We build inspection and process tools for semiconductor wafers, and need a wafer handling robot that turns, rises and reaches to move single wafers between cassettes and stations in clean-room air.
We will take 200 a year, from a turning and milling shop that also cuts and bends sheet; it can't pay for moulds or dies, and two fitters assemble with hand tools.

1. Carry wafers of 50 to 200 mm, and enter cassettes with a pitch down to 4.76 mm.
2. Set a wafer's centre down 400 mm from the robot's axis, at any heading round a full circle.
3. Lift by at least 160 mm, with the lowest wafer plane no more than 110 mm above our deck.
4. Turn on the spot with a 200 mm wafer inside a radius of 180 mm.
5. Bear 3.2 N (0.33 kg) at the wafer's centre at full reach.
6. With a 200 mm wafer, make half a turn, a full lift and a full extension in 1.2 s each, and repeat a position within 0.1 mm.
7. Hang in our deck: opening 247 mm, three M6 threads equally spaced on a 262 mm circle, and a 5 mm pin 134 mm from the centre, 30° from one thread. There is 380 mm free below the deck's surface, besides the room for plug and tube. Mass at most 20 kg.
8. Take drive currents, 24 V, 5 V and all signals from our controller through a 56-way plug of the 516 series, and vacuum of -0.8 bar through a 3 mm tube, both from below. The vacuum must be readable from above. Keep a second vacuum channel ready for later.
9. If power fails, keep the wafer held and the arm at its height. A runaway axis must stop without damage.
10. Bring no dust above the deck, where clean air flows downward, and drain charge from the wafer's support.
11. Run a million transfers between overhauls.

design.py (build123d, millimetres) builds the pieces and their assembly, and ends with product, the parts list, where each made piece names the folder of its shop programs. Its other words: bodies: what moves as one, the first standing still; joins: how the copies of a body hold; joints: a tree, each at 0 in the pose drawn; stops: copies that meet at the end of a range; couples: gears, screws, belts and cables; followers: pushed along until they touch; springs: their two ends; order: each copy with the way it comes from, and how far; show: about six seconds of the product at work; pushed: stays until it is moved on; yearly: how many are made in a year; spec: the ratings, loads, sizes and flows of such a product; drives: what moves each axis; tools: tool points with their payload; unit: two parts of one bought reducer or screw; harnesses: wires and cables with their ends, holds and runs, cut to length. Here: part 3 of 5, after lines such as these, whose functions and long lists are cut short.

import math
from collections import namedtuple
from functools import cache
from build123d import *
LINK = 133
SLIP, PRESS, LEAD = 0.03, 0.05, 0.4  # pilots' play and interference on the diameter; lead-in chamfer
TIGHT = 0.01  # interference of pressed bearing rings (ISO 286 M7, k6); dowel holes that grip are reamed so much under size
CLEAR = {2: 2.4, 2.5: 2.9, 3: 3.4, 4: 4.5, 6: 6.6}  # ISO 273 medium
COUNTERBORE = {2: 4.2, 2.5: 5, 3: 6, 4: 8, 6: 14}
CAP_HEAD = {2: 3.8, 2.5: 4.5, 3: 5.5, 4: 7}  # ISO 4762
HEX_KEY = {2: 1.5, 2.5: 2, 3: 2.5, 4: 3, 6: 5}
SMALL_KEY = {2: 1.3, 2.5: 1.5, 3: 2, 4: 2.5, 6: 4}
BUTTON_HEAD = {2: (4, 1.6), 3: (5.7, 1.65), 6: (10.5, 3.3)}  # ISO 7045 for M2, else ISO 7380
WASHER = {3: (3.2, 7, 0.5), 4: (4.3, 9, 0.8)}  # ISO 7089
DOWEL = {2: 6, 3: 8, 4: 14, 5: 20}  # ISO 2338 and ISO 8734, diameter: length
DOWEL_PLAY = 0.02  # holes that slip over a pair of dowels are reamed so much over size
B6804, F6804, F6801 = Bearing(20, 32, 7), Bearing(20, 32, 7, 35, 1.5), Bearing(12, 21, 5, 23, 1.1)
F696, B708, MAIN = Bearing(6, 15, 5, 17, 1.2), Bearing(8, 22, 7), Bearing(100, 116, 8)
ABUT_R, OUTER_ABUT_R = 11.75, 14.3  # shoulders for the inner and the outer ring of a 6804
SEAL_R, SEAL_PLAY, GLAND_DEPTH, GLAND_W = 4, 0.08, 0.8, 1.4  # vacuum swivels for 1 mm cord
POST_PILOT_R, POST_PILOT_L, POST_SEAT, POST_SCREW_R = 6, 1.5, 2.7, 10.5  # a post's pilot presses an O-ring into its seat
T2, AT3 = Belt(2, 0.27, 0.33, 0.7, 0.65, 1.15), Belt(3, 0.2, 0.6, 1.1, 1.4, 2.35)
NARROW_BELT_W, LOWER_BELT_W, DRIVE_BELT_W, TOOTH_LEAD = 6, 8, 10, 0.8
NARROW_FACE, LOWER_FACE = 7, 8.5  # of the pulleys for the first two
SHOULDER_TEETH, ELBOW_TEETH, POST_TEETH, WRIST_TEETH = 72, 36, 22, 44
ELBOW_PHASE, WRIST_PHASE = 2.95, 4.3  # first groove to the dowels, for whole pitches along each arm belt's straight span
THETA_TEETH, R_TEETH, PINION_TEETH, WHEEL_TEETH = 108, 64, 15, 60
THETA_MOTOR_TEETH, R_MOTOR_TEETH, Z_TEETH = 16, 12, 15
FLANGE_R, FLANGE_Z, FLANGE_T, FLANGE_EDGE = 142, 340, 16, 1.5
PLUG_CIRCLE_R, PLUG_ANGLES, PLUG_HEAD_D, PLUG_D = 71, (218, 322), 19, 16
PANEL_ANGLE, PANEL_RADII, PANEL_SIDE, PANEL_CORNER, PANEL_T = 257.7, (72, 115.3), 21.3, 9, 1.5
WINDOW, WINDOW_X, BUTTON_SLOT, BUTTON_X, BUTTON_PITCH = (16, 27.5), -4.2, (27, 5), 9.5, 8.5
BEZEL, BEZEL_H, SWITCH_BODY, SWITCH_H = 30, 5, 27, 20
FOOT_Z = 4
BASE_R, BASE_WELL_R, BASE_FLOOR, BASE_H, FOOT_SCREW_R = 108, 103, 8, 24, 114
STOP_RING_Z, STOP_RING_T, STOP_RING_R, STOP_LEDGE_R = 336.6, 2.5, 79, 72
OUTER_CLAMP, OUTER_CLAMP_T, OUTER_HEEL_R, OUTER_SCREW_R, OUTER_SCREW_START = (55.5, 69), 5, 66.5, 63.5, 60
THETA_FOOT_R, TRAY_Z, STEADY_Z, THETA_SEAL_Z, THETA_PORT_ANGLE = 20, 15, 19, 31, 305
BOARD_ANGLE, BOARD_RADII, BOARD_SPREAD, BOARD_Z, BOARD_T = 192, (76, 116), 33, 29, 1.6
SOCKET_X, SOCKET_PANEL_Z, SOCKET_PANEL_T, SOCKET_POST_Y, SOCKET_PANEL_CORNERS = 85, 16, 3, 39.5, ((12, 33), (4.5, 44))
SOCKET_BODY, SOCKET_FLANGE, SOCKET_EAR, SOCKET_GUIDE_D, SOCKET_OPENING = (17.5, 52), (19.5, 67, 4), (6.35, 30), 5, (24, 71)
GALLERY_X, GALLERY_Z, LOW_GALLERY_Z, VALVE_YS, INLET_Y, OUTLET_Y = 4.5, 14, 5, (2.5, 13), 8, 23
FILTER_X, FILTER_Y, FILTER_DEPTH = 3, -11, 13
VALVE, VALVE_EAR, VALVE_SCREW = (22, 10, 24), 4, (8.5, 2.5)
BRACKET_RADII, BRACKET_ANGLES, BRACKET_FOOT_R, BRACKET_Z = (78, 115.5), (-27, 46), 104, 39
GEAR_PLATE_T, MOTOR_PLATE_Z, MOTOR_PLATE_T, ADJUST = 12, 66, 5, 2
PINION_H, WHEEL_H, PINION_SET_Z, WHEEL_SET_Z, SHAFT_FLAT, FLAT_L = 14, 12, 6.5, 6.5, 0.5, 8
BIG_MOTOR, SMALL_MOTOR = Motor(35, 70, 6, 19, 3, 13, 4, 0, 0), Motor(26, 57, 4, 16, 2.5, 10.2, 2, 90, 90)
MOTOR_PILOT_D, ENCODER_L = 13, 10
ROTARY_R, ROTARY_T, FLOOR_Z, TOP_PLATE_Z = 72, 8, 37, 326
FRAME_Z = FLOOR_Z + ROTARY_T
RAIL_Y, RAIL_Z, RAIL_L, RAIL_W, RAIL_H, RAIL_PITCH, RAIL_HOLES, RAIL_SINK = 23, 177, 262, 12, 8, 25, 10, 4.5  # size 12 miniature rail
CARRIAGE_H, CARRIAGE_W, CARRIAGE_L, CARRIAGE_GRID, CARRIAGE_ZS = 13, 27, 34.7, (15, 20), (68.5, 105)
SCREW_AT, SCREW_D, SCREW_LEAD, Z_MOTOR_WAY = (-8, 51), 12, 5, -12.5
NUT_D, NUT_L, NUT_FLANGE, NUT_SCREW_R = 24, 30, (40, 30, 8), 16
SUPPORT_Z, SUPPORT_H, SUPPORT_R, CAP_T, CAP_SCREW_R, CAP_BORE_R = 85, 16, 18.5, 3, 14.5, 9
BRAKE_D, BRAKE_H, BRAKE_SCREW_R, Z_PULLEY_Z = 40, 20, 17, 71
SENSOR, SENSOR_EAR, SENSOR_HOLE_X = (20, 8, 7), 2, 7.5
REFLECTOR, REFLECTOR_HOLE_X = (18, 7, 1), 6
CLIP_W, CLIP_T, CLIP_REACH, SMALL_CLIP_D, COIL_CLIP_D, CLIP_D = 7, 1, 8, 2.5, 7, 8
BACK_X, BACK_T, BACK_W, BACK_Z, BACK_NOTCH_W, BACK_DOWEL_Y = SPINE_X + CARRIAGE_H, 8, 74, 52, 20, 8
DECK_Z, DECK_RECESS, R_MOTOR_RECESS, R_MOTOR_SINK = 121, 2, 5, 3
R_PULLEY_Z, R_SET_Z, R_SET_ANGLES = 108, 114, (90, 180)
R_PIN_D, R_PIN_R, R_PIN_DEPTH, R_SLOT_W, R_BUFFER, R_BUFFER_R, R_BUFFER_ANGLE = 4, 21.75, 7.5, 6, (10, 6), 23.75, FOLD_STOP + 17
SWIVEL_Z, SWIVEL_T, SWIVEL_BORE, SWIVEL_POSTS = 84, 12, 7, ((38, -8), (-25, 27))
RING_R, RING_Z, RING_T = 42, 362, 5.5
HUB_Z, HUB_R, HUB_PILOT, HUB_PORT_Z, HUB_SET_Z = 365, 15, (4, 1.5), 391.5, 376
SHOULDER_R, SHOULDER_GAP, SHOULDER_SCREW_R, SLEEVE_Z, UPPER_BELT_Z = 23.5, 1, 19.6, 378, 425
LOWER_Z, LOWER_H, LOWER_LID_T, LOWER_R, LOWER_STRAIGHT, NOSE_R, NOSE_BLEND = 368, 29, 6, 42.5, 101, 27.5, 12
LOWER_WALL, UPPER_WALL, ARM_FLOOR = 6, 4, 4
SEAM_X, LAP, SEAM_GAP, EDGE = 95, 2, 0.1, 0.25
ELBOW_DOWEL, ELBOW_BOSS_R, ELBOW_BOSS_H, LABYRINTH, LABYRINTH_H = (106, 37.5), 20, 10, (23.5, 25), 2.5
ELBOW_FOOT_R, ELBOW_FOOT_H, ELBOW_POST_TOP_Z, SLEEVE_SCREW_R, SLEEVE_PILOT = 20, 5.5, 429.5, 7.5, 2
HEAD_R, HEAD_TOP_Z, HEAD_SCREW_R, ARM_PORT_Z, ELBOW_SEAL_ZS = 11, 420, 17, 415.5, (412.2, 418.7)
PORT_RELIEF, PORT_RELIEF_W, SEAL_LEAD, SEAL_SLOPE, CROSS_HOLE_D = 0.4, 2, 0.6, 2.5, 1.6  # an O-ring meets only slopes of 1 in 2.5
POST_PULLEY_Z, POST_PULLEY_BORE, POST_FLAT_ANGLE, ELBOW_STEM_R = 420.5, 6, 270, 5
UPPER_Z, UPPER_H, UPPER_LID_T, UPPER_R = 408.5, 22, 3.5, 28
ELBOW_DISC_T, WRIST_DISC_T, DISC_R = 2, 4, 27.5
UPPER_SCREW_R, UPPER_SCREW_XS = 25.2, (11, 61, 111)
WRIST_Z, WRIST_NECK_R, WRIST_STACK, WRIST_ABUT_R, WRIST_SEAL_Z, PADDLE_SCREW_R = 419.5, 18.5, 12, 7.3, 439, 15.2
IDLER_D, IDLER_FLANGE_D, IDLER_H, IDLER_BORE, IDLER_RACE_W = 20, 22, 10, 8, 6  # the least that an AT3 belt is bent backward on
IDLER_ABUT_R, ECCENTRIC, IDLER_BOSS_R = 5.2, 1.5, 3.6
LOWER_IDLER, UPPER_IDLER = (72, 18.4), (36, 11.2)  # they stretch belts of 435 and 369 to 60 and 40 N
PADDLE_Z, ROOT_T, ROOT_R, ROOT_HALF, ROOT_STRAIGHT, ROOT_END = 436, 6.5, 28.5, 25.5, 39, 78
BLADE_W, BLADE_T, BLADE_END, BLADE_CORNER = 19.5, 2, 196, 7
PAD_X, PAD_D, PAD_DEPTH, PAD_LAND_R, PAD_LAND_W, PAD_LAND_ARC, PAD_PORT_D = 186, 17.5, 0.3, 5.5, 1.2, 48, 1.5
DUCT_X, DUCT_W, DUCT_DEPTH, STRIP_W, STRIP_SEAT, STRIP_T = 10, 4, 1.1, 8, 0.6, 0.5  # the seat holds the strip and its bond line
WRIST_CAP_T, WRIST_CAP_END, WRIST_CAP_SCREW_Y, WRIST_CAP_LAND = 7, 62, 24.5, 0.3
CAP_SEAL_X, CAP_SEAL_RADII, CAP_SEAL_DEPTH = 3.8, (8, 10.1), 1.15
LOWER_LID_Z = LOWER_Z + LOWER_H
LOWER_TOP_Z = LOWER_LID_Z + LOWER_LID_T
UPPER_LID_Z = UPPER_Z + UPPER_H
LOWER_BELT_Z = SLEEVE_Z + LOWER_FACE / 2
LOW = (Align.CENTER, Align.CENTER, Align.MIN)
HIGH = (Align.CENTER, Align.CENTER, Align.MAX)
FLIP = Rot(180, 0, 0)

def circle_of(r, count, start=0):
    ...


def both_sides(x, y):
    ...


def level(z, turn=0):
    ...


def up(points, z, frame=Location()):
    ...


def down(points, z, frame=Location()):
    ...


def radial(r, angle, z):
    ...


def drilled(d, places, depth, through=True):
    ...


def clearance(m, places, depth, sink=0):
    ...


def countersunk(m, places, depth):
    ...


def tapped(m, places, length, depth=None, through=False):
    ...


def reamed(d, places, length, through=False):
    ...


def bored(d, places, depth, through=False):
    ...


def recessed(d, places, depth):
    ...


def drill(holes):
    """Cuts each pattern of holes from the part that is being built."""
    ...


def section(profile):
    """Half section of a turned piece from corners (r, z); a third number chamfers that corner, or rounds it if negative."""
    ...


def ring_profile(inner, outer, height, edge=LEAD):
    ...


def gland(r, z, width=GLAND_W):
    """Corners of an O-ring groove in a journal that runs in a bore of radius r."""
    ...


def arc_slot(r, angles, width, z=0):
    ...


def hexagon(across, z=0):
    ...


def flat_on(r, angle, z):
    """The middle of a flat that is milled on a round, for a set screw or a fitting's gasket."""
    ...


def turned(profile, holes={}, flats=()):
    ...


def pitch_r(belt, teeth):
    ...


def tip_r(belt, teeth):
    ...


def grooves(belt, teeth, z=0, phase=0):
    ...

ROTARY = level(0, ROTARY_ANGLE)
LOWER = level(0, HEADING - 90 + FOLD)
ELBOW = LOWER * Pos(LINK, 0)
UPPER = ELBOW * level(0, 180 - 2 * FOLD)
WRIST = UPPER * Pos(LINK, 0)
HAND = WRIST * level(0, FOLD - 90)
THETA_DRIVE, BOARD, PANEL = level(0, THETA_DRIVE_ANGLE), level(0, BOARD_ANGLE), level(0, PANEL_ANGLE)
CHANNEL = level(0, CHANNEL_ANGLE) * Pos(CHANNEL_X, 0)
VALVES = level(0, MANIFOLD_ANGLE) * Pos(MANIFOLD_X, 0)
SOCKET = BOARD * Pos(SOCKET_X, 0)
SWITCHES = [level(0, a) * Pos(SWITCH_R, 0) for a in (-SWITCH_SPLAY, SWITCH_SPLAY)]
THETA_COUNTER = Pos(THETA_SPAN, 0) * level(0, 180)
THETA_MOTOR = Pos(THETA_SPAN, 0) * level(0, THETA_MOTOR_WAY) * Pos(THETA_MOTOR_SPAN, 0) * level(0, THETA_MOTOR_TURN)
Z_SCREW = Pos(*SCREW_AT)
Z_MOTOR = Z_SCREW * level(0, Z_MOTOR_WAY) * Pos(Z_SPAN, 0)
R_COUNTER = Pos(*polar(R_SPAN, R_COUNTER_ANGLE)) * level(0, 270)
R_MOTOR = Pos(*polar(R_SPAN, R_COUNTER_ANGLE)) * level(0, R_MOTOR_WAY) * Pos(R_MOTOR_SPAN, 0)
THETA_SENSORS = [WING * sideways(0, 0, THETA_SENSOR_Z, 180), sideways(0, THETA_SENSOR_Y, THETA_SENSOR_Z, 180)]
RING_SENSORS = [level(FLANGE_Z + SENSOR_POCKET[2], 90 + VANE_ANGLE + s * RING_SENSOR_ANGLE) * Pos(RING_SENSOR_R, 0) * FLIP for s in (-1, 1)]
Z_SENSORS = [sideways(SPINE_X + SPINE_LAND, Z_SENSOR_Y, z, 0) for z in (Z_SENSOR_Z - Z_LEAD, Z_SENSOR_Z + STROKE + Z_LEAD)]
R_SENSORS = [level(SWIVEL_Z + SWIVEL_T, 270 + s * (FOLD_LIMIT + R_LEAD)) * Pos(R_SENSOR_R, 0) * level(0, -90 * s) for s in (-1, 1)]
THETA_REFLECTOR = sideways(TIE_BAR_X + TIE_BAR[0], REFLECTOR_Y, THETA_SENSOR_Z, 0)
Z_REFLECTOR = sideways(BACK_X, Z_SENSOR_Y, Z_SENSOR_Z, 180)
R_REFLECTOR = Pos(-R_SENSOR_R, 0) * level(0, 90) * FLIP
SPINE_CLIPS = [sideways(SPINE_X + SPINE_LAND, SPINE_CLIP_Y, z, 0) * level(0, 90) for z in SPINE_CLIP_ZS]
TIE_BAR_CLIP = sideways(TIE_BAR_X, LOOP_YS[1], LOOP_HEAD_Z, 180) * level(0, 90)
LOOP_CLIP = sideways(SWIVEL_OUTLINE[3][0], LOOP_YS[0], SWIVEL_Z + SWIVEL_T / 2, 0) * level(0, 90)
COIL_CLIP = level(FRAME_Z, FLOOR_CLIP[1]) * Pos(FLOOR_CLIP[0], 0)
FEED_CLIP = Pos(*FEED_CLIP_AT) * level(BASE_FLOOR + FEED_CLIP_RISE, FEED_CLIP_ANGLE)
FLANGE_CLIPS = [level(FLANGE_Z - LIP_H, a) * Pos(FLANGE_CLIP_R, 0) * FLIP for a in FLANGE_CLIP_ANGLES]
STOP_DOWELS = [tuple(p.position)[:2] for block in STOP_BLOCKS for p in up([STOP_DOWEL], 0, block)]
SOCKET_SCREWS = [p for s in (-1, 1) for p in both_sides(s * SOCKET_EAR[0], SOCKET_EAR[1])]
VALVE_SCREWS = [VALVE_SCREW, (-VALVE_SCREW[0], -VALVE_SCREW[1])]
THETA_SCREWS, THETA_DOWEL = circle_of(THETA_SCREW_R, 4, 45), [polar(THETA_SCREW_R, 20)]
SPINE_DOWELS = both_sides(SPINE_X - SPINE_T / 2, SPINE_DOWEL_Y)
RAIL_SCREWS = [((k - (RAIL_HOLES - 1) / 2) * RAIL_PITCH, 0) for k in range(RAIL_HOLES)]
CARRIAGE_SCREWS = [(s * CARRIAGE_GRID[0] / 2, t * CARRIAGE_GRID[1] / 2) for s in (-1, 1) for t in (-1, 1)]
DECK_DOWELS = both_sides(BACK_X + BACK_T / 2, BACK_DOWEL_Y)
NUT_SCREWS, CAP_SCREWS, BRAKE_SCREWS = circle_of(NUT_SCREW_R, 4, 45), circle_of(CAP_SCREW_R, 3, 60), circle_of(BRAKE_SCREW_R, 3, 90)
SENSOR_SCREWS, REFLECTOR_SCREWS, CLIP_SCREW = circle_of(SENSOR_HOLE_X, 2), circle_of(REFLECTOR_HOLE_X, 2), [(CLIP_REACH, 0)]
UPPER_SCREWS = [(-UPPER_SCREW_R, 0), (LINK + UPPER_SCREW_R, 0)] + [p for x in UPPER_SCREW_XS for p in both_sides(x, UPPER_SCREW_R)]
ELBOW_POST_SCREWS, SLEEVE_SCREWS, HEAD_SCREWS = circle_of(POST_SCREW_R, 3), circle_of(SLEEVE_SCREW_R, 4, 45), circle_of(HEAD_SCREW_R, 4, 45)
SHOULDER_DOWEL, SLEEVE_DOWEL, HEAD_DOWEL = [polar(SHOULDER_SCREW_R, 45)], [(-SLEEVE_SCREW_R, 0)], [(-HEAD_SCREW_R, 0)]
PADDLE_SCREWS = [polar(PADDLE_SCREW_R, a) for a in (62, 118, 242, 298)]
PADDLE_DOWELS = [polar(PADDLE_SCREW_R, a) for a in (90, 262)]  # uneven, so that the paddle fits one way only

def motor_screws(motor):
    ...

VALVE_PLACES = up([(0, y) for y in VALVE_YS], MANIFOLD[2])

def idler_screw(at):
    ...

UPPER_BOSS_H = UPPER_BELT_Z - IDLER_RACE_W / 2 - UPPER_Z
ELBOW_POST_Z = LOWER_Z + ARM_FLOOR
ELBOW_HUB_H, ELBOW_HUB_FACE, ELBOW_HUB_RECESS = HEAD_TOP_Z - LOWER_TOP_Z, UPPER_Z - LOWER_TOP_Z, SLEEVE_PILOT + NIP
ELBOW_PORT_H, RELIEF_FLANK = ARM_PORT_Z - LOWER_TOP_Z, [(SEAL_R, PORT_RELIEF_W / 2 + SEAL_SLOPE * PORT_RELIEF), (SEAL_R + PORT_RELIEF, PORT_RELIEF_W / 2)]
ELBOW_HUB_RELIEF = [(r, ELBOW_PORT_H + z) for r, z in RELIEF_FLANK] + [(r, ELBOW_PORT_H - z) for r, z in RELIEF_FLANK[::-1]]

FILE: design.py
ELBOW_HUB_PROFILE = [
    ((F6804.bore + SLIP) / 2, 0, 0.3), (ABUT_R, 0), (ABUT_R, 0.8), (LABYRINTH[0] - 0.5, 0.8, 0.3), (LABYRINTH[0] - 0.5, ELBOW_HUB_FACE - ELBOW_DISC_T),
    (DISC_R, ELBOW_HUB_FACE - ELBOW_DISC_T, EDGE), (DISC_R, ELBOW_HUB_FACE, EDGE), (HEAD_R - SLIP / 2, ELBOW_HUB_FACE), (HEAD_R - SLIP / 2, ELBOW_HUB_H, 0.3),
    (SEAL_R, ELBOW_HUB_H), *ELBOW_HUB_RELIEF, (SEAL_R, ELBOW_HUB_RECESS + SEAL_SLOPE * SEAL_LEAD), (SEAL_R + SEAL_LEAD, ELBOW_HUB_RECESS),
    ((F6804.bore + SLIP) / 2, ELBOW_HUB_RECESS)]
ELBOW_HUB_HOLES = {
    "sleeve": clearance(2.5, up(SLEEVE_SCREWS, ELBOW_HUB_H), ELBOW_HUB_H - ELBOW_HUB_RECESS, 2.7),
    "sleeve dowel": reamed(2, down(SLEEVE_DOWEL, ELBOW_HUB_RECESS), 3.3),
    "link dowel": reamed(3 - TIGHT, up(HEAD_DOWEL, ELBOW_HUB_FACE), ELBOW_HUB_FACE - 0.8, True),
    "link": tapped(3, up(HEAD_SCREWS, ELBOW_HUB_FACE), ELBOW_HUB_FACE - 0.8, through=True),
    "port": tapped(3, [flat_on(HEAD_R, 0, ELBOW_PORT_H)], 4, 5),
    "cross hole": drilled(CROSS_HOLE_D, [flat_on(HEAD_R, 0, ELBOW_PORT_H)], HEAD_R - SEAL_R)}


def make_elbow_hub(holes=ELBOW_HUB_HOLES):  # its head is the elbow's vacuum swivel; the port opens into a relief, so the upper O-ring passes it untouched
    return turned(ELBOW_HUB_PROFILE, holes, ELBOW_HUB_HOLES["port"].places)


def upper_outline(inset=0, z=0):
    with BuildSketch(Plane.XY.offset(z)) as outline:
        with Locations((LINK / 2, 0)):
            SlotCenterToCenter(LINK, 2 * (UPPER_R - inset))
    return outline.sketch


UPPER_HOLES = {
    "pivots": bored(2 * HEAD_R, down([(0, 0), (LINK, 0)], 0), ARM_FLOOR, True),
    "elbow hub": clearance(3, up(HEAD_SCREWS, ARM_FLOOR), ARM_FLOOR),
    "dowel": reamed(3, up(HEAD_DOWEL, ARM_FLOOR), ARM_FLOOR, True),
    "wrist post": clearance(3, up(HEAD_SCREWS, ARM_FLOOR, Pos(LINK, 0)), ARM_FLOOR),
    "idler": tapped(3, up(idler_screw(UPPER_IDLER), UPPER_BOSS_H), 7),
    "lid": tapped(2, up(UPPER_SCREWS, UPPER_H), 5.5)}


def make_upper_link(holes=UPPER_HOLES):
    with BuildPart() as link:
        extrude(upper_outline(), UPPER_H)
        chamfer(link.edges().filter_by(Plane.XY), EDGE)
        with BuildSketch(Plane.XY.offset(ARM_FLOOR)) as room:  # belt room, with a rib at each lid screw
            add(upper_outline(UPPER_WALL))
            with Locations(UPPER_SCREWS):
                Circle(2.7, mode=Mode.SUBTRACT)
            fillet(room.vertices().filter_by(lambda v: any(math.dist((v.X, v.Y), p) < 3 for p in UPPER_SCREWS) and abs(v.Y) > 0.1
                                             and abs(abs(v.Y) - UPPER_SCREW_R) > 0.1), 6.5)
        extrude(amount=UPPER_H, mode=Mode.SUBTRACT)
        with Locations(idler_screw(UPPER_IDLER)):
            Cylinder(IDLER_BOSS_R, UPPER_BOSS_H, align=LOW)
        drill(holes)
    return link.part


UPPER_LID_HOLES = {
    "rim": countersunk(2, up(UPPER_SCREWS, UPPER_LID_T), UPPER_LID_T),
    "eccentric": recessed(18, down(idler_screw(UPPER_IDLER), 0), 2)}


def make_upper_lid(holes=UPPER_LID_HOLES):
    with BuildPart() as lid:
        extrude(upper_outline(), UPPER_LID_T)
        chamfer(lid.edges().group_by(Axis.Z)[-1], EDGE)
        with Locations((LINK, 0)):
            Cylinder(WRIST_NECK_R + 0.5, UPPER_LID_T, align=LOW, mode=Mode.SUBTRACT)
        drill(holes)
    return lid.part


WRIST_POST_Z = UPPER_Z - WRIST_DISC_T
WRIST_SEAT, WRIST_POST_H = WRIST_Z - WRIST_POST_Z, PADDLE_Z + ROOT_T - 1 - WRIST_POST_Z
WRIST_POST_PROFILE = [
    (0, 0), (DISC_R, 0, LEAD), (DISC_R, WRIST_DISC_T, EDGE), (HEAD_R - SLIP / 2, WRIST_DISC_T), (HEAD_R - SLIP / 2, WRIST_SEAT - 0.7, 0.3), (WRIST_ABUT_R, WRIST_SEAT - 0.7),
    (WRIST_ABUT_R, WRIST_SEAT), (F6801.bore / 2, WRIST_SEAT), (F6801.bore / 2, WRIST_SEAT + WRIST_STACK + 4, 0.6), (SEAL_R - SEAL_PLAY, WRIST_SEAT + WRIST_STACK + 4),
    *gland(SEAL_R, WRIST_SEAL_Z - WRIST_POST_Z), (SEAL_R - SEAL_PLAY, WRIST_POST_H, LEAD), (0, WRIST_POST_H)]

WRIST_POST_HOLES = {
    "passage": drilled(3, up([(0, 0)], WRIST_POST_H), WRIST_POST_H + WRIST_POST_Z - ARM_PORT_Z + 1.5, False),
    "link": tapped(3, down(HEAD_SCREWS, 0), WRIST_DISC_T, through=True),
    "port": tapped(3, [flat_on(HEAD_R, 180, ARM_PORT_Z - WRIST_POST_Z)], 4, HEAD_R - SHAFT_FLAT)}


def make_wrist_post(holes=WRIST_POST_HOLES):
    return turned(WRIST_POST_PROFILE, holes, WRIST_POST_HOLES["port"].places)


WRIST_SPACER_PROFILE = ring_profile(F6801.bore / 2 + 0.05, WRIST_ABUT_R, WRIST_STACK - 2 * F6801.width, 0.2)


def make_wrist_spacer():  # faced to suit the pulley, it sets the wrist bearings' preload, so that their nut can be drawn tight
    return turned(WRIST_SPACER_PROFILE)


WRIST_H, WRIST_TEETH_Z = PADDLE_Z - WRIST_Z, UPPER_BELT_Z - NARROW_FACE / 2 - WRIST_Z
WRIST_PROFILE = [
    (F6801.flange / 2 + 0.25, 0), (WRIST_NECK_R, 0, 0.3), (WRIST_NECK_R, WRIST_TEETH_Z), (tip_r(AT3, WRIST_TEETH), WRIST_TEETH_Z),
    (tip_r(AT3, WRIST_TEETH), WRIST_TEETH_Z + NARROW_FACE, TOOTH_LEAD), (WRIST_NECK_R, WRIST_TEETH_Z + NARROW_FACE), (WRIST_NECK_R, WRIST_H, 0.3), (F6801.flange / 2 + 0.25, WRIST_H, 0.3),
    (F6801.flange / 2 + 0.25, WRIST_STACK - F6801.flange_t), ((F6801.od - TIGHT) / 2, WRIST_STACK - F6801.flange_t, 0.3),
    ((F6801.od - TIGHT) / 2, F6801.flange_t, 0.3), (F6801.flange / 2 + 0.25, F6801.flange_t)]
WRIST_HOLES = {"paddle": tapped(3, up(PADDLE_SCREWS, WRIST_H), 6.5), "dowels": reamed(2, up(PADDLE_DOWELS, WRIST_H), 3)}


def make_wrist_pulley(holes=WRIST_HOLES):
    with BuildPart() as pulley:
        revolve(section(WRIST_PROFILE), Axis.Z)
        extrude(grooves(AT3, WRIST_TEETH, WRIST_TEETH_Z, WRIST_PHASE), NARROW_FACE, mode=Mode.SUBTRACT)
        drill(holes)
    return pulley.part


ECCENTRIC_H, ECCENTRIC_HEAD, ECCENTRIC_FLATS = 10, 2.2, 11
ECCENTRIC_PROFILE = [(0, 0), ((IDLER_BORE + TIGHT) / 2, 0, 0.3), ((IDLER_BORE + TIGHT) / 2, IDLER_RACE_W), (IDLER_ABUT_R, IDLER_RACE_W),
                     (IDLER_ABUT_R, ECCENTRIC_H - ECCENTRIC_HEAD), (6.2, ECCENTRIC_H - ECCENTRIC_HEAD), (6.2, ECCENTRIC_H, 0.3), (0, ECCENTRIC_H)]
ECCENTRIC_HOLES = {"screw": countersunk(3, up([(ECCENTRIC, 0)], ECCENTRIC_H), ECCENTRIC_H)}


def make_eccentric(holes=ECCENTRIC_HOLES):  # turned from above by its hexagon to tighten the belt, then clamped by its screw
    with BuildPart() as eccentric:
        revolve(section(ECCENTRIC_PROFILE), Axis.Z)
        extrude(hexagon(ECCENTRIC_FLATS), ECCENTRIC_H, mode=Mode.INTERSECT)
        drill(holes)
    return eccentric.part


def root_outline():
    with BuildSketch() as outline:
        Circle(ROOT_R)
        Polygon((0, -ROOT_HALF), (ROOT_STRAIGHT, -ROOT_HALF), (ROOT_END, -BLADE_W / 2), (ROOT_END, BLADE_W / 2), (ROOT_STRAIGHT, ROOT_HALF), (0, ROOT_HALF), align=None)
    return outline.sketch


def ramp(x, low, high):
    """Side view of what is cut away over a 45 degree ramp whose foot lies at x."""
    with BuildSketch(Plane.XZ) as side:
        Polygon((x, low), (BLADE_END + 1, low), (BLADE_END + 1, high), (x - high + low, high), align=None)
    return side.sketch


def duct_outline(width):
    with BuildSketch() as outline:
        with Locations(((DUCT_X + PAD_X) / 2, 0)):
            SlotCenterToCenter(PAD_X - DUCT_X, width)
    return outline.sketch


PADDLE_HOLES = {
    "pad port": drilled(PAD_PORT_D, down([(PAD_X, 0)], DUCT_DEPTH), BLADE_T - DUCT_DEPTH),
    "seal bore": bored(2 * SEAL_R, down([(0, 0)], 0), ROOT_T, True),
    "duct": drilled(2, down([(DUCT_X, 0)], DUCT_DEPTH), ROOT_T - DUCT_DEPTH),
    "dowels": reamed(2 + DOWEL_PLAY, down(PADDLE_DOWELS, 0), ROOT_T, True),
    "screws": clearance(3, up(PADDLE_SCREWS, ROOT_T), ROOT_T),
    "cap": tapped(2, down(both_sides(0, WRIST_CAP_SCREW_Y), 0), ROOT_T, through=True)}


def make_paddle(holes=PADDLE_HOLES):
    with BuildPart() as paddle:
        with BuildSketch() as plan:
            add(root_outline())
            Rectangle(BLADE_END, BLADE_W, align=(Align.MIN, Align.CENTER))
            fillet(plan.vertices().group_by(Axis.X)[-1], BLADE_CORNER)
        extrude(amount=ROOT_T)
        extrude(ramp(ROOT_END, BLADE_T, ROOT_T), ROOT_R, both=True, mode=Mode.SUBTRACT)
        with BuildSketch(Plane((PAD_X, 0, BLADE_T))):  # suction pad: four lands keep the wafer flat
            Circle(PAD_D / 2)
            for a in range(45, 360, 90):
                add(arc_slot(PAD_LAND_R, (a - PAD_LAND_ARC / 2, a + PAD_LAND_ARC / 2), PAD_LAND_W), mode=Mode.SUBTRACT)
        extrude(amount=-PAD_DEPTH, mode=Mode.SUBTRACT)
        extrude(duct_outline(STRIP_W), STRIP_SEAT, mode=Mode.SUBTRACT)
        extrude(duct_outline(DUCT_W), DUCT_DEPTH, mode=Mode.SUBTRACT)
        drill(holes)
    return paddle.part


def make_closing_strip():  # bonded in, flush with the paddle's underside, it closes the duct
    with BuildPart() as strip:
        extrude(duct_outline(STRIP_W - 0.2), STRIP_T)
    return strip.part


WRIST_CAP_HOLES = {
    "screws": clearance(2, up(both_sides(0, WRIST_CAP_SCREW_Y), WRIST_CAP_T), WRIST_CAP_T, 4),
    "screw heads": recessed(COUNTERBORE[3], down(PADDLE_SCREWS, 0), 3.5)}


def make_wrist_cap(holes=WRIST_CAP_HOLES):
    with BuildPart() as cap:
        with BuildSketch():
            add(root_outline())
            Rectangle(2 * WRIST_CAP_END, 4 * ROOT_R, mode=Mode.INTERSECT)
        extrude(amount=WRIST_CAP_T)
        extrude(ramp(WRIST_CAP_END, WRIST_CAP_LAND, WRIST_CAP_T), ROOT_R, both=True, mode=Mode.SUBTRACT)
        with BuildSketch():  # O-ring groove, and the way from the wrist post to the paddle's duct
            with Locations((CAP_SEAL_X, 0)):
                Circle(CAP_SEAL_RADII[1])
                Circle(CAP_SEAL_RADII[0], mode=Mode.SUBTRACT)
            with Locations((DUCT_X / 2, 0)):
                SlotOverall(DUCT_X + 2, 3)
        extrude(amount=CAP_SEAL_DEPTH, mode=Mode.SUBTRACT)
        drill(holes)
    return cap.part


def make_reflector():
    with BuildPart() as reflector:
        with BuildSketch():
            RectangleRounded(*REFLECTOR[:2], 1)
            with Locations(REFLECTOR_SCREWS):
                Circle(CLEAR[2] / 2, mode=Mode.SUBTRACT)
        extrude(amount=REFLECTOR[2])
    return reflector.part


# ======== Bought parts ========
def tip(m, length):
    return [(0, -length), (m / 2, -length, 0.12 * m)]


@cache
def make_screw(name):
    kind, size = name.rsplit(" M", 1)
    m, length = map(float, size.split("x"))
    if kind == "Cap screw":
        head, top, key = [(m / 2, 0), (CAP_HEAD[m] / 2, 0), (CAP_HEAD[m] / 2, m, 0.1 * m)], m, HEX_KEY[m]
    elif kind == "Countersunk screw":
        head, top, key = [(m / 2, -0.62 * m), (1.12 * m, 0)], 0, SMALL_KEY[m]
    elif kind == "Set screw":
        head, top, key = [(m / 2, 0)], 0, m / 2
    else:
        (d, top), key = BUTTON_HEAD[m], SMALL_KEY[m]
        head = [(m / 2, 0), (d / 2, 0), (d / 2, top, -0.55 * top if kind == "Pan screw" else -0.9 * top)]
    with BuildPart() as screw:
        revolve(section([*tip(m, length), *head, (0, top)]), Axis.Z)
        if kind == "Pan screw":
            with Locations(level(top), level(top, 90)):
                Box(m, 0.25 * m, 0.5 * m, align=HIGH, mode=Mode.SUBTRACT)
        else:
            extrude(hexagon(key, top), -0.4 * m, mode=Mode.SUBTRACT)
    return screw.part


@cache
def make_washer(m):
    bore, od, t = WASHER[m]
    return turned([(bore / 2, 0), (od / 2, 0), (od / 2, t), (bore / 2, t)])


@cache
def make_nut():  # ISO 4032 M2
    with BuildPart() as nut:
        extrude(hexagon(4), 1.6)
        Hole(1)
    return nut.part


@cache
def make_board_spacer():
    return turned(ring_profile(1.6, 3, BOARD_Z - BASE_H, 0.2))


@cache
def make_dowel(d):
    return turned([(0, 0), (d / 2, 0, 0.1 * d), (d / 2, DOWEL[d], 0.1 * d), (0, DOWEL[d])])


STUD, STANDOFF_FLATS = 6, {3: 5.5, 4: 7}


def standoff_depth(length):
    return min(length - 1.5, 9)


@cache
def make_standoff(m, length):
    with BuildPart() as standoff:
        extrude(hexagon(STANDOFF_FLATS[m]), length)
        revolve(section([*tip(m, STUD), (m / 2, 0), (0, 0)]), Axis.Z)
        with Locations((0, 0, length)):
            Cylinder(m / 2, standoff_depth(length), align=HIGH, mode=Mode.SUBTRACT)
    return standoff.part


LOCKNUT = {8: (14, 12, 5), 20: (32, 26, 6)}  # outside, face, height; the larger is DIN 981 KM4
NUT_LOCKS = {8: [], 20: [radial(0, 45, LOCKNUT[20][2] / 2)]}  # an M3 set screw keeps the R shaft's light preload; its brass pad isn't drawn


def make_locknut(m):
    od, face, h = LOCKNUT[m]
    with BuildPart() as nut:
        revolve(section([(m / 2, 0), (face / 2, 0), (od / 2, 0.3 * (od - face)), (od / 2, h), (m / 2, h)]), Axis.Z)
        with PolarLocations(od / 2, 4):
            Box(3, 3, h, align=LOW, mode=Mode.SUBTRACT)
        for lock in NUT_LOCKS[m]:
            with Locations(lock):
                Cylinder(3 / 2, od, align=LOW, mode=Mode.SUBTRACT)
    return nut.part


WRIST_NUT = (14, 3)  # across flats, height; its socket, 21 across, enters the wrist pulley


def make_wrist_nut():
    with BuildPart() as nut:
        extrude(hexagon(WRIST_NUT[0]), WRIST_NUT[1])
        Hole(F6801.bore / 2)
    return nut.part


@cache
def make_o_ring(bore, cord):
    with BuildPart() as ring:
        Torus((bore + cord) / 2, cord / 2)
    return ring.part


def ring_t(bearing):
    return 0.16 * (bearing.od - bearing.bore)


def raceway(b, play):
    r = b.bore / 2 + ring_t(b) + play
    return [(r, 0.3 * b.width), (r - 0.3 * ring_t(b), 0.5 * b.width), (r, 0.7 * b.width)]


@cache
def make_inner_ring(b):
    return turned([(b.bore / 2, 0, 0.3), (b.bore / 2 + ring_t(b), 0), *raceway(b, 0), (b.bore / 2 + ring_t(b), b.width), (b.bore / 2, b.width, 0.3)])


@cache
def make_outer_ring(b):  # with its balls and shields
    shield, land, r = b.bore / 2 + ring_t(b) + 0.05, b.od / 2 - ring_t(b), b.od / 2
    rim = [(b.flange / 2, 0), (b.flange / 2, b.flange_t), (r, b.flange_t)] if b.flange else [(r, 0, 0.3)]
    return turned([(shield, 0.3), (land, 0.3), (land, 0), *rim, (r, b.width, 0.3), (land, b.width), (land, b.width - 0.3), (shield, b.width - 0.3), *raceway(b, 0.05)[::-1]])


ENCODER_SOCKET, POWER_SOCKET, POWER_SOCKET_Z = (3, 12.7, 4.4), (6, 7.1, 4.1), 6  # JST GH 9 and Micro-Fit 2


@cache
def make_motor(m):
    with BuildPart() as motor:
        Cylinder(m.d / 2, m.length + ENCODER_L, align=HIGH)
        chamfer(motor.edges().filter_by(GeomType.CIRCLE), 0.5)
        with Locations((0, 0, -m.length)):  # joint between motor and encoder
            Cylinder(m.d / 2, 0.6, mode=Mode.SUBTRACT)
            Cylinder(m.d / 2 - 0.5, 0.6)
        Cylinder(MOTOR_PILOT_D / 2, 1.5, align=LOW)
        Cylinder(m.shaft_d / 2 + 0.03, 2 * m.length, mode=Mode.SUBTRACT)
        with Locations(motor_screws(m)):
            Cylinder(m.screw / 2, 2 * m.screw, align=HIGH, mode=Mode.SUBTRACT)
        with Locations(level(-m.length - ENCODER_L / 2, m.sockets) * Pos(m.d / 2, 0)):
            Box(2 * ENCODER_SOCKET[0], *ENCODER_SOCKET[1:], mode=Mode.SUBTRACT)
        with Locations(level(POWER_SOCKET_Z - m.length, m.sockets) * Pos(m.d / 2, 0)):
            Box(2 * POWER_SOCKET[0], *POWER_SOCKET[1:], mode=Mode.SUBTRACT)
    return motor.part


@cache
def make_motor_shaft(m):
    with BuildPart() as shaft:
        revolve(section([(0, 1 - m.length), (m.shaft_d / 2, 1 - m.length), (m.shaft_d / 2, m.shaft_l, 0.3), (0, m.shaft_l)]), Axis.Z)
        with Locations((m.shaft_d - SHAFT_FLAT, 0, 2.5)):
            Box(m.shaft_d, m.shaft_d, m.shaft_l, align=LOW, mode=Mode.SUBTRACT)
    return shaft.part


Pulley = namedtuple("Pulley", "belt teeth bore face flange_d flange_t hub_d hub_l set_z set_m", defaults=(3,))
PINION = Pulley(AT3, PINION_TEETH, F696.bore, 11, 18, 1, 8.8, 1, PINION_SET_Z)
Z_PULLEY = Pulley(AT3, Z_TEETH, BIG_MOTOR.shaft_d, NARROW_FACE, 18, 1, 0, 0, 4.5)
THETA_MOTOR_PULLEY = Pulley(T2, THETA_MOTOR_TEETH, BIG_MOTOR.shaft_d, 11, 12.8, 0.5, 12, 5, 14.5)
R_MOTOR_PULLEY = Pulley(T2, R_MOTOR_TEETH, SMALL_MOTOR.shaft_d, 11, 11, 0.5, 10, 5, 14.5)
POST_PULLEY = Pulley(AT3, POST_TEETH, POST_PULLEY_BORE, NARROW_FACE, 24, 1, 0, 0, 4.5, 4)


def belt_line(p):
    return p.flange_t + p.face / 2


@cache
def make_flanged_pulley(p):
    height = p.face + 2 * p.flange_t
    with BuildPart() as pulley:
        Cylinder(tip_r(p.belt, p.teeth), height, align=LOW)
        extrude(grooves(p.belt, p.teeth), height, mode=Mode.SUBTRACT)
        with Locations((0, 0, 0), (0, 0, height - p.flange_t)):
            Cylinder(p.flange_d / 2, p.flange_t, align=LOW)
        if p.hub_l:
            with Locations((0, 0, height)):
                Cylinder(p.hub_d / 2, p.hub_l, align=LOW)
        Hole(p.bore / 2)
        with Locations(radial(0, 0, p.set_z)):
            Cylinder(p.set_m / 2, p.flange_d, align=LOW, mode=Mode.SUBTRACT)
    return pulley.part


def belt_way(belt, wheels):
    """The cord line anticlockwise round wheels (frame, teeth); 0 teeth is an idler on the belt's back.
    For each wheel: centre, signed radius, the heading on which the belt arrives, its wrap, and the straight that follows."""
    circles = [(Vector(f.position.X, f.position.Y), pitch_r(belt, n) if n else -IDLER_D / 2 - belt.back) for f, n in wheels]
    spans = [(math.atan2((b - a).Y, (b - a).X) - math.asin((rb - ra) / (b - a).length), math.sqrt((b - a).length ** 2 - (rb - ra) ** 2))
             for (a, ra), (b, rb) in zip(circles, circles[1:] + circles[:1])]
    return [(c, r, spans[k - 1][0], abs(r) * (math.copysign(1, r) * (spans[k][0] - spans[k - 1][0]) % math.tau), spans[k][1]) for k, (c, r) in enumerate(circles)]


def make_belt(belt, width, wheels):
    way = belt_way(belt, wheels)
    length = sum(wrap + span for *_, wrap, span in way)

    def point(s, inward):
        s %= length
        for centre, r, heading, wrap, span in way:
            if s <= wrap + span + 1e-9:
                h = heading + min(s, wrap) / r
                return centre + Vector(math.sin(h), -math.cos(h)) * (r - inward) + Vector(math.cos(h), math.sin(h)) * max(s - wrap, 0)
            s -= wrap + span

    meshed, marks, start = [], [], 0
    for (frame, teeth), (_, r, heading, wrap, span) in zip(wheels, way):
        if teeth:
            first = (math.atan2(frame.x_axis.direction.Y, frame.x_axis.direction.X) + math.pi / 2 - heading) * r % belt.pitch
            meshed += [start + first + k * belt.pitch for k in range(-1, int((wrap - first) / belt.pitch) + 2)]
        marks.append((start, start + wrap, start + wrap + span))
        start += wrap + span
    teeth = [a + (b - a) * k / n for a, b in zip(meshed, meshed[1:] + [meshed[0] + length]) for n in [round((b - a) / belt.pitch)] for k in range(n)]
    land, crest = belt.cord - 0.01, belt.cord + belt.tooth
    flank = ((-belt.root / 2, land), (-belt.tip / 2, crest), (belt.tip / 2, crest), (belt.root / 2, land))
    with BuildPart() as loop:
        with BuildSketch():
            with BuildLine():
                for on, off, end in marks:
                    ThreePointArc(*[point(s, -belt.back) for s in (on, (on + off) / 2, off)])
                    Line(point(off, -belt.back), point(end, -belt.back))
            make_face()
            Polygon(*[point(s + u, h) for s in teeth for u, h in flank], align=None, mode=Mode.SUBTRACT)
        extrude(amount=width / 2, both=True)
    return loop.part


THETA_WHEELS = [(THETA_DRIVE.inverse() * ROTARY, THETA_TEETH), (THETA_COUNTER, PINION_TEETH)]
THETA_MOTOR_WHEELS = [(THETA_COUNTER, WHEEL_TEETH), (THETA_MOTOR, THETA_MOTOR_TEETH)]
Z_WHEELS = [(Z_SCREW * level(0, 180), Z_TEETH), (Z_MOTOR, Z_TEETH)]
R_WHEELS = [(ROTARY.inverse() * LOWER, R_TEETH), (R_COUNTER, PINION_TEETH)]
R_MOTOR_WHEELS = [(R_COUNTER, WHEEL_TEETH), (R_MOTOR, R_MOTOR_TEETH)]
LOWER_WHEELS = [(LOWER.inverse() * ROTARY, SHOULDER_TEETH), (LOWER.inverse() * UPPER * level(0, ELBOW_PHASE), ELBOW_TEETH), (Pos(*LOWER_IDLER), 0)]
UPPER_WHEELS = [(UPPER.inverse() * ELBOW * level(0, POST_FLAT_ANGLE), POST_TEETH), (UPPER.inverse() * HAND * level(0, WRIST_PHASE), WRIST_TEETH),
                (Pos(*UPPER_IDLER), 0)]


def rail_section(play):
    with BuildSketch(Plane.YZ) as shape:
        Rectangle(RAIL_W + 2 * play, RAIL_H + play, align=(Align.CENTER, Align.MIN))
        with Locations([(s * (RAIL_W / 2 + play), 0.65 * RAIL_H) for s in (-1, 1)]):
            Circle(1.2 - play, mode=Mode.SUBTRACT)
    return shape.sketch


@cache
def make_rail():
    with BuildPart() as rail:
        extrude(rail_section(0), RAIL_L / 2, both=True)
        drill({"screws": clearance(3, up(RAIL_SCREWS, RAIL_H), RAIL_H, RAIL_SINK)})
    return rail.part


@cache
def make_carriage():
    with BuildPart() as carriage:
        with Locations((0, 0, 3)):
            Box(CARRIAGE_L - 13, CARRIAGE_W, CARRIAGE_H - 3, align=LOW)
            Box(CARRIAGE_L, CARRIAGE_W - 1, CARRIAGE_H - 3.5, align=LOW)
        extrude(rail_section(0.04), CARRIAGE_L, both=True, mode=Mode.SUBTRACT)
        with Locations(up(CARRIAGE_SCREWS, CARRIAGE_H)):
            Cylinder(1.5, 3.5, align=HIGH, mode=Mode.SUBTRACT)
    return carriage.part


SCREW_Z = SUPPORT_Z + SUPPORT_H
SCREW_FOOT, SCREW_NECK, SCREW_HEAD = FRAME_Z + 3 - SCREW_Z, -2 * B708.width - LOCKNUT[8][2] - 1, TOP_PLATE_Z + 2 - SCREW_Z


def make_ball_screw():  # its top is free, and follows the nut (it would whirl at twice its 3000 rpm); a new belt passes under its foot
    end = Z_PULLEY.bore / 2
    with BuildPart() as screw:
        revolve(section([(0, SCREW_FOOT), (end, SCREW_FOOT, LEAD), (end, SCREW_NECK), (B708.bore / 2, SCREW_NECK, LEAD), (B708.bore / 2, 0), (SCREW_D / 2, 0),
                         (SCREW_D / 2, SCREW_HEAD, LEAD), (0, SCREW_HEAD)]), Axis.Z)
        with Locations((2 * end - SHAFT_FLAT, 0, SCREW_NECK - 1)):  # flat for the pulley's set screw and the brake's hub
            Box(2 * end, 2 * end, SCREW_NECK - SCREW_FOOT, align=HIGH, mode=Mode.SUBTRACT)
    return screw.part


def make_ball_nut():
    with BuildPart() as nut:
        with BuildSketch():
            Circle(NUT_FLANGE[0] / 2)
            Rectangle(2 * NUT_FLANGE[0], NUT_FLANGE[1], mode=Mode.INTERSECT)
            with Locations(NUT_SCREWS):
                Circle(2, mode=Mode.SUBTRACT)
        extrude(amount=-NUT_FLANGE[2])
        Cylinder(NUT_D / 2, NUT_L - NUT_FLANGE[2], align=LOW)
        chamfer(nut.edges().group_by(Axis.Z)[-1], 0.8)
        Hole(SCREW_D / 2 + 0.04)
    return nut.part


BRAKE_DISC, BRAKE_HUB, AIR_GAP = (27, 2, 4), (10.5, 10), 0.1  # drawn released
BRAKE_SOCKET_Z = 14  # JST PH 2


def make_brake():
    with BuildPart() as brake:
        Cylinder(BRAKE_D / 2, BRAKE_H, align=LOW)
        with Locations((0, 0, BRAKE_DISC[1] - AIR_GAP)):
            Cylinder(BRAKE_D / 2, BRAKE_DISC[2] + 2 * AIR_GAP, align=LOW, mode=Mode.SUBTRACT)
        with Locations(BRAKE_SCREWS):
            Cylinder(2.6, BRAKE_H, align=LOW)
            Hole(1.6)
        Hole(BRAKE_HUB[0] / 2 + 0.5)
        with Locations((0, -BRAKE_D / 2, BRAKE_SOCKET_Z)):
            Box(6, 9, 4.7, mode=Mode.SUBTRACT)
    return brake.part


def make_brake_disc():
    with BuildPart() as disc:
        Cylinder(BRAKE_DISC[0] / 2, BRAKE_DISC[2], align=LOW)
        Cylinder(BRAKE_HUB[0] / 2, BRAKE_HUB[1], align=LOW)
        with BuildSketch():
            Circle(Z_PULLEY.bore / 2 + 0.01)
            with Locations((Z_PULLEY.bore - SHAFT_FLAT, 0)):
                Rectangle(Z_PULLEY.bore, Z_PULLEY.bore, mode=Mode.SUBTRACT)
        extrude(amount=BRAKE_HUB[1], mode=Mode.SUBTRACT)
    return disc.part


@cache
def make_bumper(d, height):
    return turned([*tip(3, STUD), (1.5, 0), (d / 2, 0), (d / 2, height, -1), (0, height)])


@cache
def make_r_buffer():
    return turned([(0, 0), (R_BUFFER[0] / 2, 0, 0.3), (R_BUFFER[0] / 2, R_BUFFER[1], 0.3), (0, R_BUFFER[1])])


@cache
def make_idler_race():
    half = IDLER_RACE_W / 2
    return turned([(IDLER_BORE / 2, -half), (5.3, -half), (5.3, half), (IDLER_BORE / 2, half)])


@cache
def make_idler():
    side = [(5.35, IDLER_RACE_W / 2), (7, IDLER_RACE_W / 2), (7, IDLER_H / 2), (IDLER_FLANGE_D / 2, IDLER_H / 2), (IDLER_FLANGE_D / 2, LOWER_FACE / 2), (IDLER_D / 2, LOWER_FACE / 2)]
    return turned([(r, -z) for r, z in side] + side[::-1])


SENSOR_BODY, SENSOR_SOCKET_Z = 10, 5.2  # JST SH 3


@cache
def make_optical_sensor():
    with BuildPart() as sensor:
        Box(*SENSOR[:2], SENSOR_EAR, align=LOW)
        Box(SENSOR_BODY, *SENSOR[1:], align=LOW)
        with Locations(SENSOR_SCREWS):
            Hole(1.1)
        with Locations((SENSOR_BODY / 2, 0, SENSOR_SOCKET_Z)):
            Box(5, 4.2, 2.9, mode=Mode.SUBTRACT)
        with Locations(up(both_sides(0, 2), SENSOR[2])):  # emitter and receiver
            Cylinder(1.4, 0.6, align=HIGH, mode=Mode.SUBTRACT)
    return sensor.part


SWITCH_SOCKET_X = 9


@cache
def make_vacuum_switch():
    with BuildPart() as switch:
        for side, corner, depth in ((BEZEL, 2.5, BEZEL_H), (SWITCH_BODY, 3.5, BEZEL_H + SWITCH_H)):
            with BuildSketch():
                RectangleRounded(side, side, corner)
            extrude(amount=-depth)
        with Locations((WINDOW_X, 0)):  # display
            Box(WINDOW[0] - 2, WINDOW[1] - 2, 0.5, align=HIGH, mode=Mode.SUBTRACT)
        with BuildSketch():
            with Locations([(BUTTON_X, k * BUTTON_PITCH) for k in (-1, 0, 1)]):
                SlotOverall(5.5, 3, rotation=90)
        extrude(amount=1)
        with Locations((0, 0, -BEZEL_H - SWITCH_H)):
            Cylinder(2.5, 5, align=LOW, mode=Mode.SUBTRACT)
            with Locations((SWITCH_SOCKET_X, 0)):
                Box(4.7, 8, 4.5, align=LOW, mode=Mode.SUBTRACT)
    return switch.part


@cache
def make_valve():
    with BuildPart() as valve:
        Box(*VALVE[:2], VALVE_EAR, align=LOW)
        Box(12, *VALVE[1:], align=LOW)
        with Locations(VALVE_SCREWS):
            Hole(1.1)
        with Locations(circle_of(GALLERY_X, 2)):
            Cylinder(1, 3, align=LOW, mode=Mode.SUBTRACT)
        with Locations((0, 0, VALVE[2])):
            Box(6, 4.7, 4.5, align=HIGH, mode=Mode.SUBTRACT)
    return valve.part


def make_filter():  # the nose of its porous sleeve seals round the way to the valve
    with BuildPart() as cartridge:
        extrude(hexagon(12), 3)
        revolve(section([(0, -5), (2.3, -5), (2.3, 0.4 - FILTER_DEPTH), (3.5, 0.4 - FILTER_DEPTH), (3.5, -5), (5, -5, 0.6), (5, 0), (0, 0)]), Axis.Z)
    return cartridge.part


FITTING = {3: (3, 4.5, 2.5, 7), 5: (4, 7, 3, 9)}  # thread length, across flats, hexagon's height, tip
BARB_BORE, ELBOW_BARB = 1.8, (9.5, 6)


def barb_profile(start, end):
    return [(1.25, start), (1.25, end - 2.5), (1.6, end - 2.5), (1.15, end), (0, end)]


@cache
def make_barb(m):
    thread, flats, height, end = FITTING[m]
    with BuildPart() as fitting:
        revolve(section([*tip(m, thread), (m / 2, height), *barb_profile(height, end)]), Axis.Z)
        extrude(hexagon(flats), height)
        Hole(BARB_BORE / 2)
    return fitting.part


@cache
def make_barb_elbow():
    thread, flats, height, end = FITTING[5]
    with BuildPart() as fitting:
        revolve(section([*tip(5, thread), (2.5, height), (3.2, height), (3.2, end, 0.5), (0, end)]), Axis.Z)
        extrude(hexagon(flats), height)
        with Locations(radial(0, 0, ELBOW_BARB[1])):
            add(turned([(0, 0), *barb_profile(0, ELBOW_BARB[0])]))
            Cylinder(BARB_BORE / 2, ELBOW_BARB[0], align=LOW, mode=Mode.SUBTRACT)
        with Locations((0, 0, -thread)):
            Cylinder(1.2, thread + end - 1.5, align=LOW, mode=Mode.SUBTRACT)
    return fitting.part


def make_inlet_fitting():
    thread = FITTING[5][0]
    with BuildPart() as fitting:
        revolve(section([(1, -thread), (2.5, -thread, 0.6), (2.5, 0), (4, 0), (4, 6, 0.4), (2.5, 6), (2.5, 6.8), (3.5, 6.8), (3.5, 7.6), (1.55, 7.6), (1.55, -1), (1, -1)]), Axis.Z)
        extrude(hexagon(2.1), -thread, mode=Mode.SUBTRACT)
    return fitting.part


@cache
def make_port_plug():
    thread, flats, height, _ = FITTING[5]
    with BuildPart() as plug:
        revolve(section([*tip(5, thread), (2.5, 0), (0, 0)]), Axis.Z)
        extrude(hexagon(flats), height)
    return plug.part


@cache
def make_access_plug():
    with BuildPart() as plug:
        with BuildSketch(Plane.XZ):
            with BuildLine():
                Polyline((0, 1.2), (0, 0), (PLUG_D / 2 - 1, 0), (PLUG_D / 2 - 1, -8), (PLUG_D / 2 - 0.5, -8), (PLUG_D / 2 + PRESS, -6.5), (PLUG_D / 2 + PRESS, 0),
                         (PLUG_HEAD_D / 2, 0), (PLUG_HEAD_D / 2, 0.5))
                TangentArc((0, 1.2), (PLUG_HEAD_D / 2, 0.5), tangent=(1, 0))
            make_face()
        revolve(axis=Axis.Z)
    return plug.part


SOCKET_GRID = [(3.3 * (row - 2), 3.81 * (k - (count - 1) / 2)) for row, count in enumerate((13, 12, 13, 12, 13)) for k in range(count)]
SOCKET_PINS = [pin for pin in SOCKET_GRID if math.hypot(*pin) > 5]  # the jack nut stands on an island
SOCKET_Z, SOCKET_NOSE, JACK_NUT = SOCKET_PANEL_Z + SOCKET_PANEL_T, 13, (6.5, 4, 10)  # the nut's outside, thread and depth


def make_socket():
    with BuildPart() as socket:
        with BuildSketch(Plane.XY.offset(-SOCKET_NOSE)):
            RectangleRounded(*SOCKET_BODY, 1)
        extrude(amount=SOCKET_NOSE + BOARD_Z - SOCKET_Z)
        Box(*SOCKET_FLANGE, align=LOW)
        with Locations(SOCKET_SCREWS):
            Hole(1.5)
        with BuildSketch():  # polarising guides, each with a key in its bore
            with Locations(both_sides(0, SOCKET_EAR[1])):
                Circle(SOCKET_GUIDE_D / 2)
                Circle(SOCKET_GUIDE_D / 2 - 0.9, mode=Mode.SUBTRACT)
                with Locations((1.5, 0)):
                    Rectangle(1, 1)
        extrude(amount=-SOCKET_NOSE)
        with Locations(level(-SOCKET_NOSE)):
            with Locations(SOCKET_PINS):
                Box(1.2, 2.6, 6, align=LOW, mode=Mode.SUBTRACT)
            Cylinder(JACK_NUT[0] / 2, 1, align=LOW, mode=Mode.SUBTRACT)
            Cylinder(JACK_NUT[1] / 2, JACK_NUT[2], align=LOW, mode=Mode.SUBTRACT)
    return socket.part


@cache
def make_cable_clip(d):
    with BuildPart() as clip:
        with BuildSketch(Plane.XZ):
            Rectangle(CLIP_REACH + 3.5, 2 * CLIP_T, align=Align.MIN)
            with Locations((0, d / 2 + CLIP_T)):
                Circle(d / 2 + CLIP_T)
                Circle(d / 2, mode=Mode.SUBTRACT)
        extrude(amount=CLIP_W / 2, both=True)
        with Locations(CLIP_SCREW):
            Hole(1.6)
    return clip.part


# ======== Where the pieces stand ========
AT_FLANGE, AT_FOOT, AT_PANEL = level(FLANGE_Z), level(FOOT_Z), PANEL * level(FLANGE_Z + FLANGE_T - PANEL_T)
AT_OUTER_CLAMP, AT_INNER_CLAMP = level(FLANGE_Z - OUTER_CLAMP_T), ROTARY * level(FLANGE_Z + MAIN.width)
AT_THETA_POST, AT_TRAY, AT_CHANNEL, AT_MANIFOLD = level(BASE_FLOOR, THETA_PORT_ANGLE), level(TRAY_Z), CHANNEL * level(BASE_FLOOR), VALVES * level(BASE_FLOOR)
AT_SOCKET_PANEL, AT_BOARD = SOCKET * level(SOCKET_PANEL_Z), BOARD * level(BOARD_Z)

AT_BRACKET, AT_MOTOR_PLATE = THETA_DRIVE * level(BASE_H), THETA_DRIVE * level(MOTOR_PLATE_Z)
AT_FLOOR, AT_FRAME, AT_TOP_PLATE, AT_SUPPORT = [ROTARY * level(z) for z in (FLOOR_Z, FRAME_Z, TOP_PLATE_Z, SUPPORT_Z)]
AT_BACK, AT_DECK, AT_SWIVEL, AT_RING, AT_SHOULDER = [ROTARY * level(z) for z in (BACK_Z, DECK_Z, SWIVEL_Z, RING_Z, HUB_Z)]
AT_HUB, AT_LOWER, AT_LOWER_LID, AT_ELBOW_POST = LOWER * level(HUB_Z), LOWER * level(LOWER_Z), LOWER * level(LOWER_LID_Z), ELBOW * level(ELBOW_POST_Z)
AT_ELBOW_HUB, AT_UPPER, AT_UPPER_LID, AT_WRIST_POST = UPPER * level(LOWER_TOP_Z), UPPER * level(UPPER_Z), UPPER * level(UPPER_LID_Z), WRIST * level(WRIST_POST_Z)
AT_PADDLE, AT_WRIST_CAP = HAND * level(PADDLE_Z), HAND * level(PADDLE_Z + ROOT_T)
AT_SCREW, AT_BEARING_CAP = ROTARY * Z_SCREW * level(0, 180), ROTARY * Z_SCREW * level(SCREW_Z)
AT_BRAKE, AT_STOP_RING = ROTARY * Z_SCREW * level(FRAME_Z), level(STOP_RING_Z, 90)
AT_R_PULLEY, AT_POST_PULLEY = LOWER * level(R_PULLEY_Z), ELBOW * level(POST_PULLEY_Z, POST_FLAT_ANGLE)
AT_SWITCHES = [AT_PANEL * switch for switch in SWITCHES]
AT_VALVES = [AT_MANIFOLD * place for place in VALVE_PLACES]
# Theta's first, then that of Z or R
AT_COUNTERS = [THETA_DRIVE * THETA_COUNTER * level(BRACKET_Z), AT_DECK * R_COUNTER]
AT_PINIONS, AT_WHEELS = [p * level(-PINION_H) for p in AT_COUNTERS], [p * level(GEAR_PLATE_T) for p in AT_COUNTERS]
AT_BIG_MOTORS = [plate * motor * level(MOTOR_PLATE_T) * FLIP for plate, motor in ((AT_MOTOR_PLATE, THETA_MOTOR), (AT_SUPPORT, Z_MOTOR))]
AT_R_MOTOR = AT_DECK * R_MOTOR * level(R_MOTOR_RECESS)
OUTPUT_BELT, MOTOR_BELT = belt_line(PINION) - PINION_H, GEAR_PLATE_T + WHEEL_SET_Z  # over the underside of bracket or deck
AT_THETA_MOTOR_PULLEY = THETA_DRIVE * THETA_MOTOR * level(BRACKET_Z + MOTOR_BELT - belt_line(THETA_MOTOR_PULLEY))
AT_R_MOTOR_PULLEY = AT_DECK * R_MOTOR * level(MOTOR_BELT + belt_line(R_MOTOR_PULLEY)) * FLIP
AT_Z_PULLEYS = [AT_SCREW * level(Z_PULLEY_Z), ROTARY * Z_MOTOR * level(Z_PULLEY_Z)]
AT_IDLERS = [LOWER * Pos(*LOWER_IDLER, LOWER_BELT_Z), UPPER * Pos(*UPPER_IDLER, UPPER_BELT_Z)]
AT_SLIDE, AT_ECCENTRIC = AT_LOWER * Pos(*LOWER_IDLER, ARM_FLOOR), AT_IDLERS[1] * level(-IDLER_RACE_W / 2)
AT_SENSORS = [CHANNEL * p for p in THETA_SENSORS] + [ROTARY * p for p in Z_SENSORS + R_SENSORS] + RING_SENSORS
AT_REFLECTORS = [ROTARY * THETA_REFLECTOR, ROTARY * Z_REFLECTOR, AT_R_PULLEY * R_REFLECTOR]
AT_SMALL_CLIPS, AT_COIL_CLIPS = [ROTARY * p for p in SPINE_CLIPS] + FLANGE_CLIPS, [ROTARY * COIL_CLIP, FEED_CLIP]
AT_CLIPS = [ROTARY * p for p in (TIE_BAR_CLIP, LOOP_CLIP)]
AT_SHAFT_NUT = AT_R_PULLEY * FLIP
AT_6804 = [level(STEADY_Z), level(HUB_Z - B6804.width)]
AT_F696 = [p * end for p in AT_COUNTERS for end in (level(0), level(GEAR_PLATE_T) * FLIP)]
AT_708 = [AT_SCREW * level(SCREW_Z - k * B708.width) for k in (2, 1)]
AT_F6804 = [ELBOW * level(LOWER_LID_Z - ELBOW_BOSS_H), ELBOW * level(LOWER_TOP_Z) * FLIP, level(DECK_Z)]
AT_F6801 = [WRIST * level(WRIST_Z), WRIST * level(WRIST_Z + WRIST_STACK) * FLIP]
AT_SWIVEL_SEALS = [level(THETA_SEAL_Z), *[ELBOW * level(z) for z in ELBOW_SEAL_ZS], WRIST * level(WRIST_SEAL_Z)]
AT_POST_SEALS = [p * level(-(POST_PILOT_L + POST_SEAT) / 2) for p in (AT_THETA_POST, AT_ELBOW_POST)]
AT_DOWELS_3 = [p for points, z in ((THETA_DOWEL, FLOOR_Z), (SPINE_DOWELS, FRAME_Z), (SPINE_DOWELS, TOP_PLATE_Z), (DECK_DOWELS, DECK_Z)) for p in up(points, z - DOWEL[3] / 2, ROTARY)]
AT_DOWELS_3 += [p for points, at in ((STOP_DOWELS, AT_FLANGE), (SHOULDER_DOWEL, AT_SHOULDER), (HEAD_DOWEL, AT_UPPER)) for p in up(points, -DOWEL[3] / 2, at)]
AT_DOWELS_2 = [p for points, at in ((both_sides(*ELBOW_DOWEL), AT_LOWER_LID), (PADDLE_DOWELS, AT_PADDLE), (SLEEVE_DOWEL, AT_ELBOW_HUB * level(SLEEVE_PILOT)))
               for p in up(points, -DOWEL[2] / 2, at)]


def seats(at, holes, rise=0):
    """Where screw heads or fittings bear in a pattern of holes of the piece that stands at this place."""
    return [at * place * level(rise - holes.sink) for place in holes.places]


def on_each(places, points, z):
    return [p for place in places for p in up(points, z, place)]


def set_screw(at, bore, z, length, angle=0):
    return [at * radial(bore / 2 - SHAFT_FLAT + length, angle, z)]
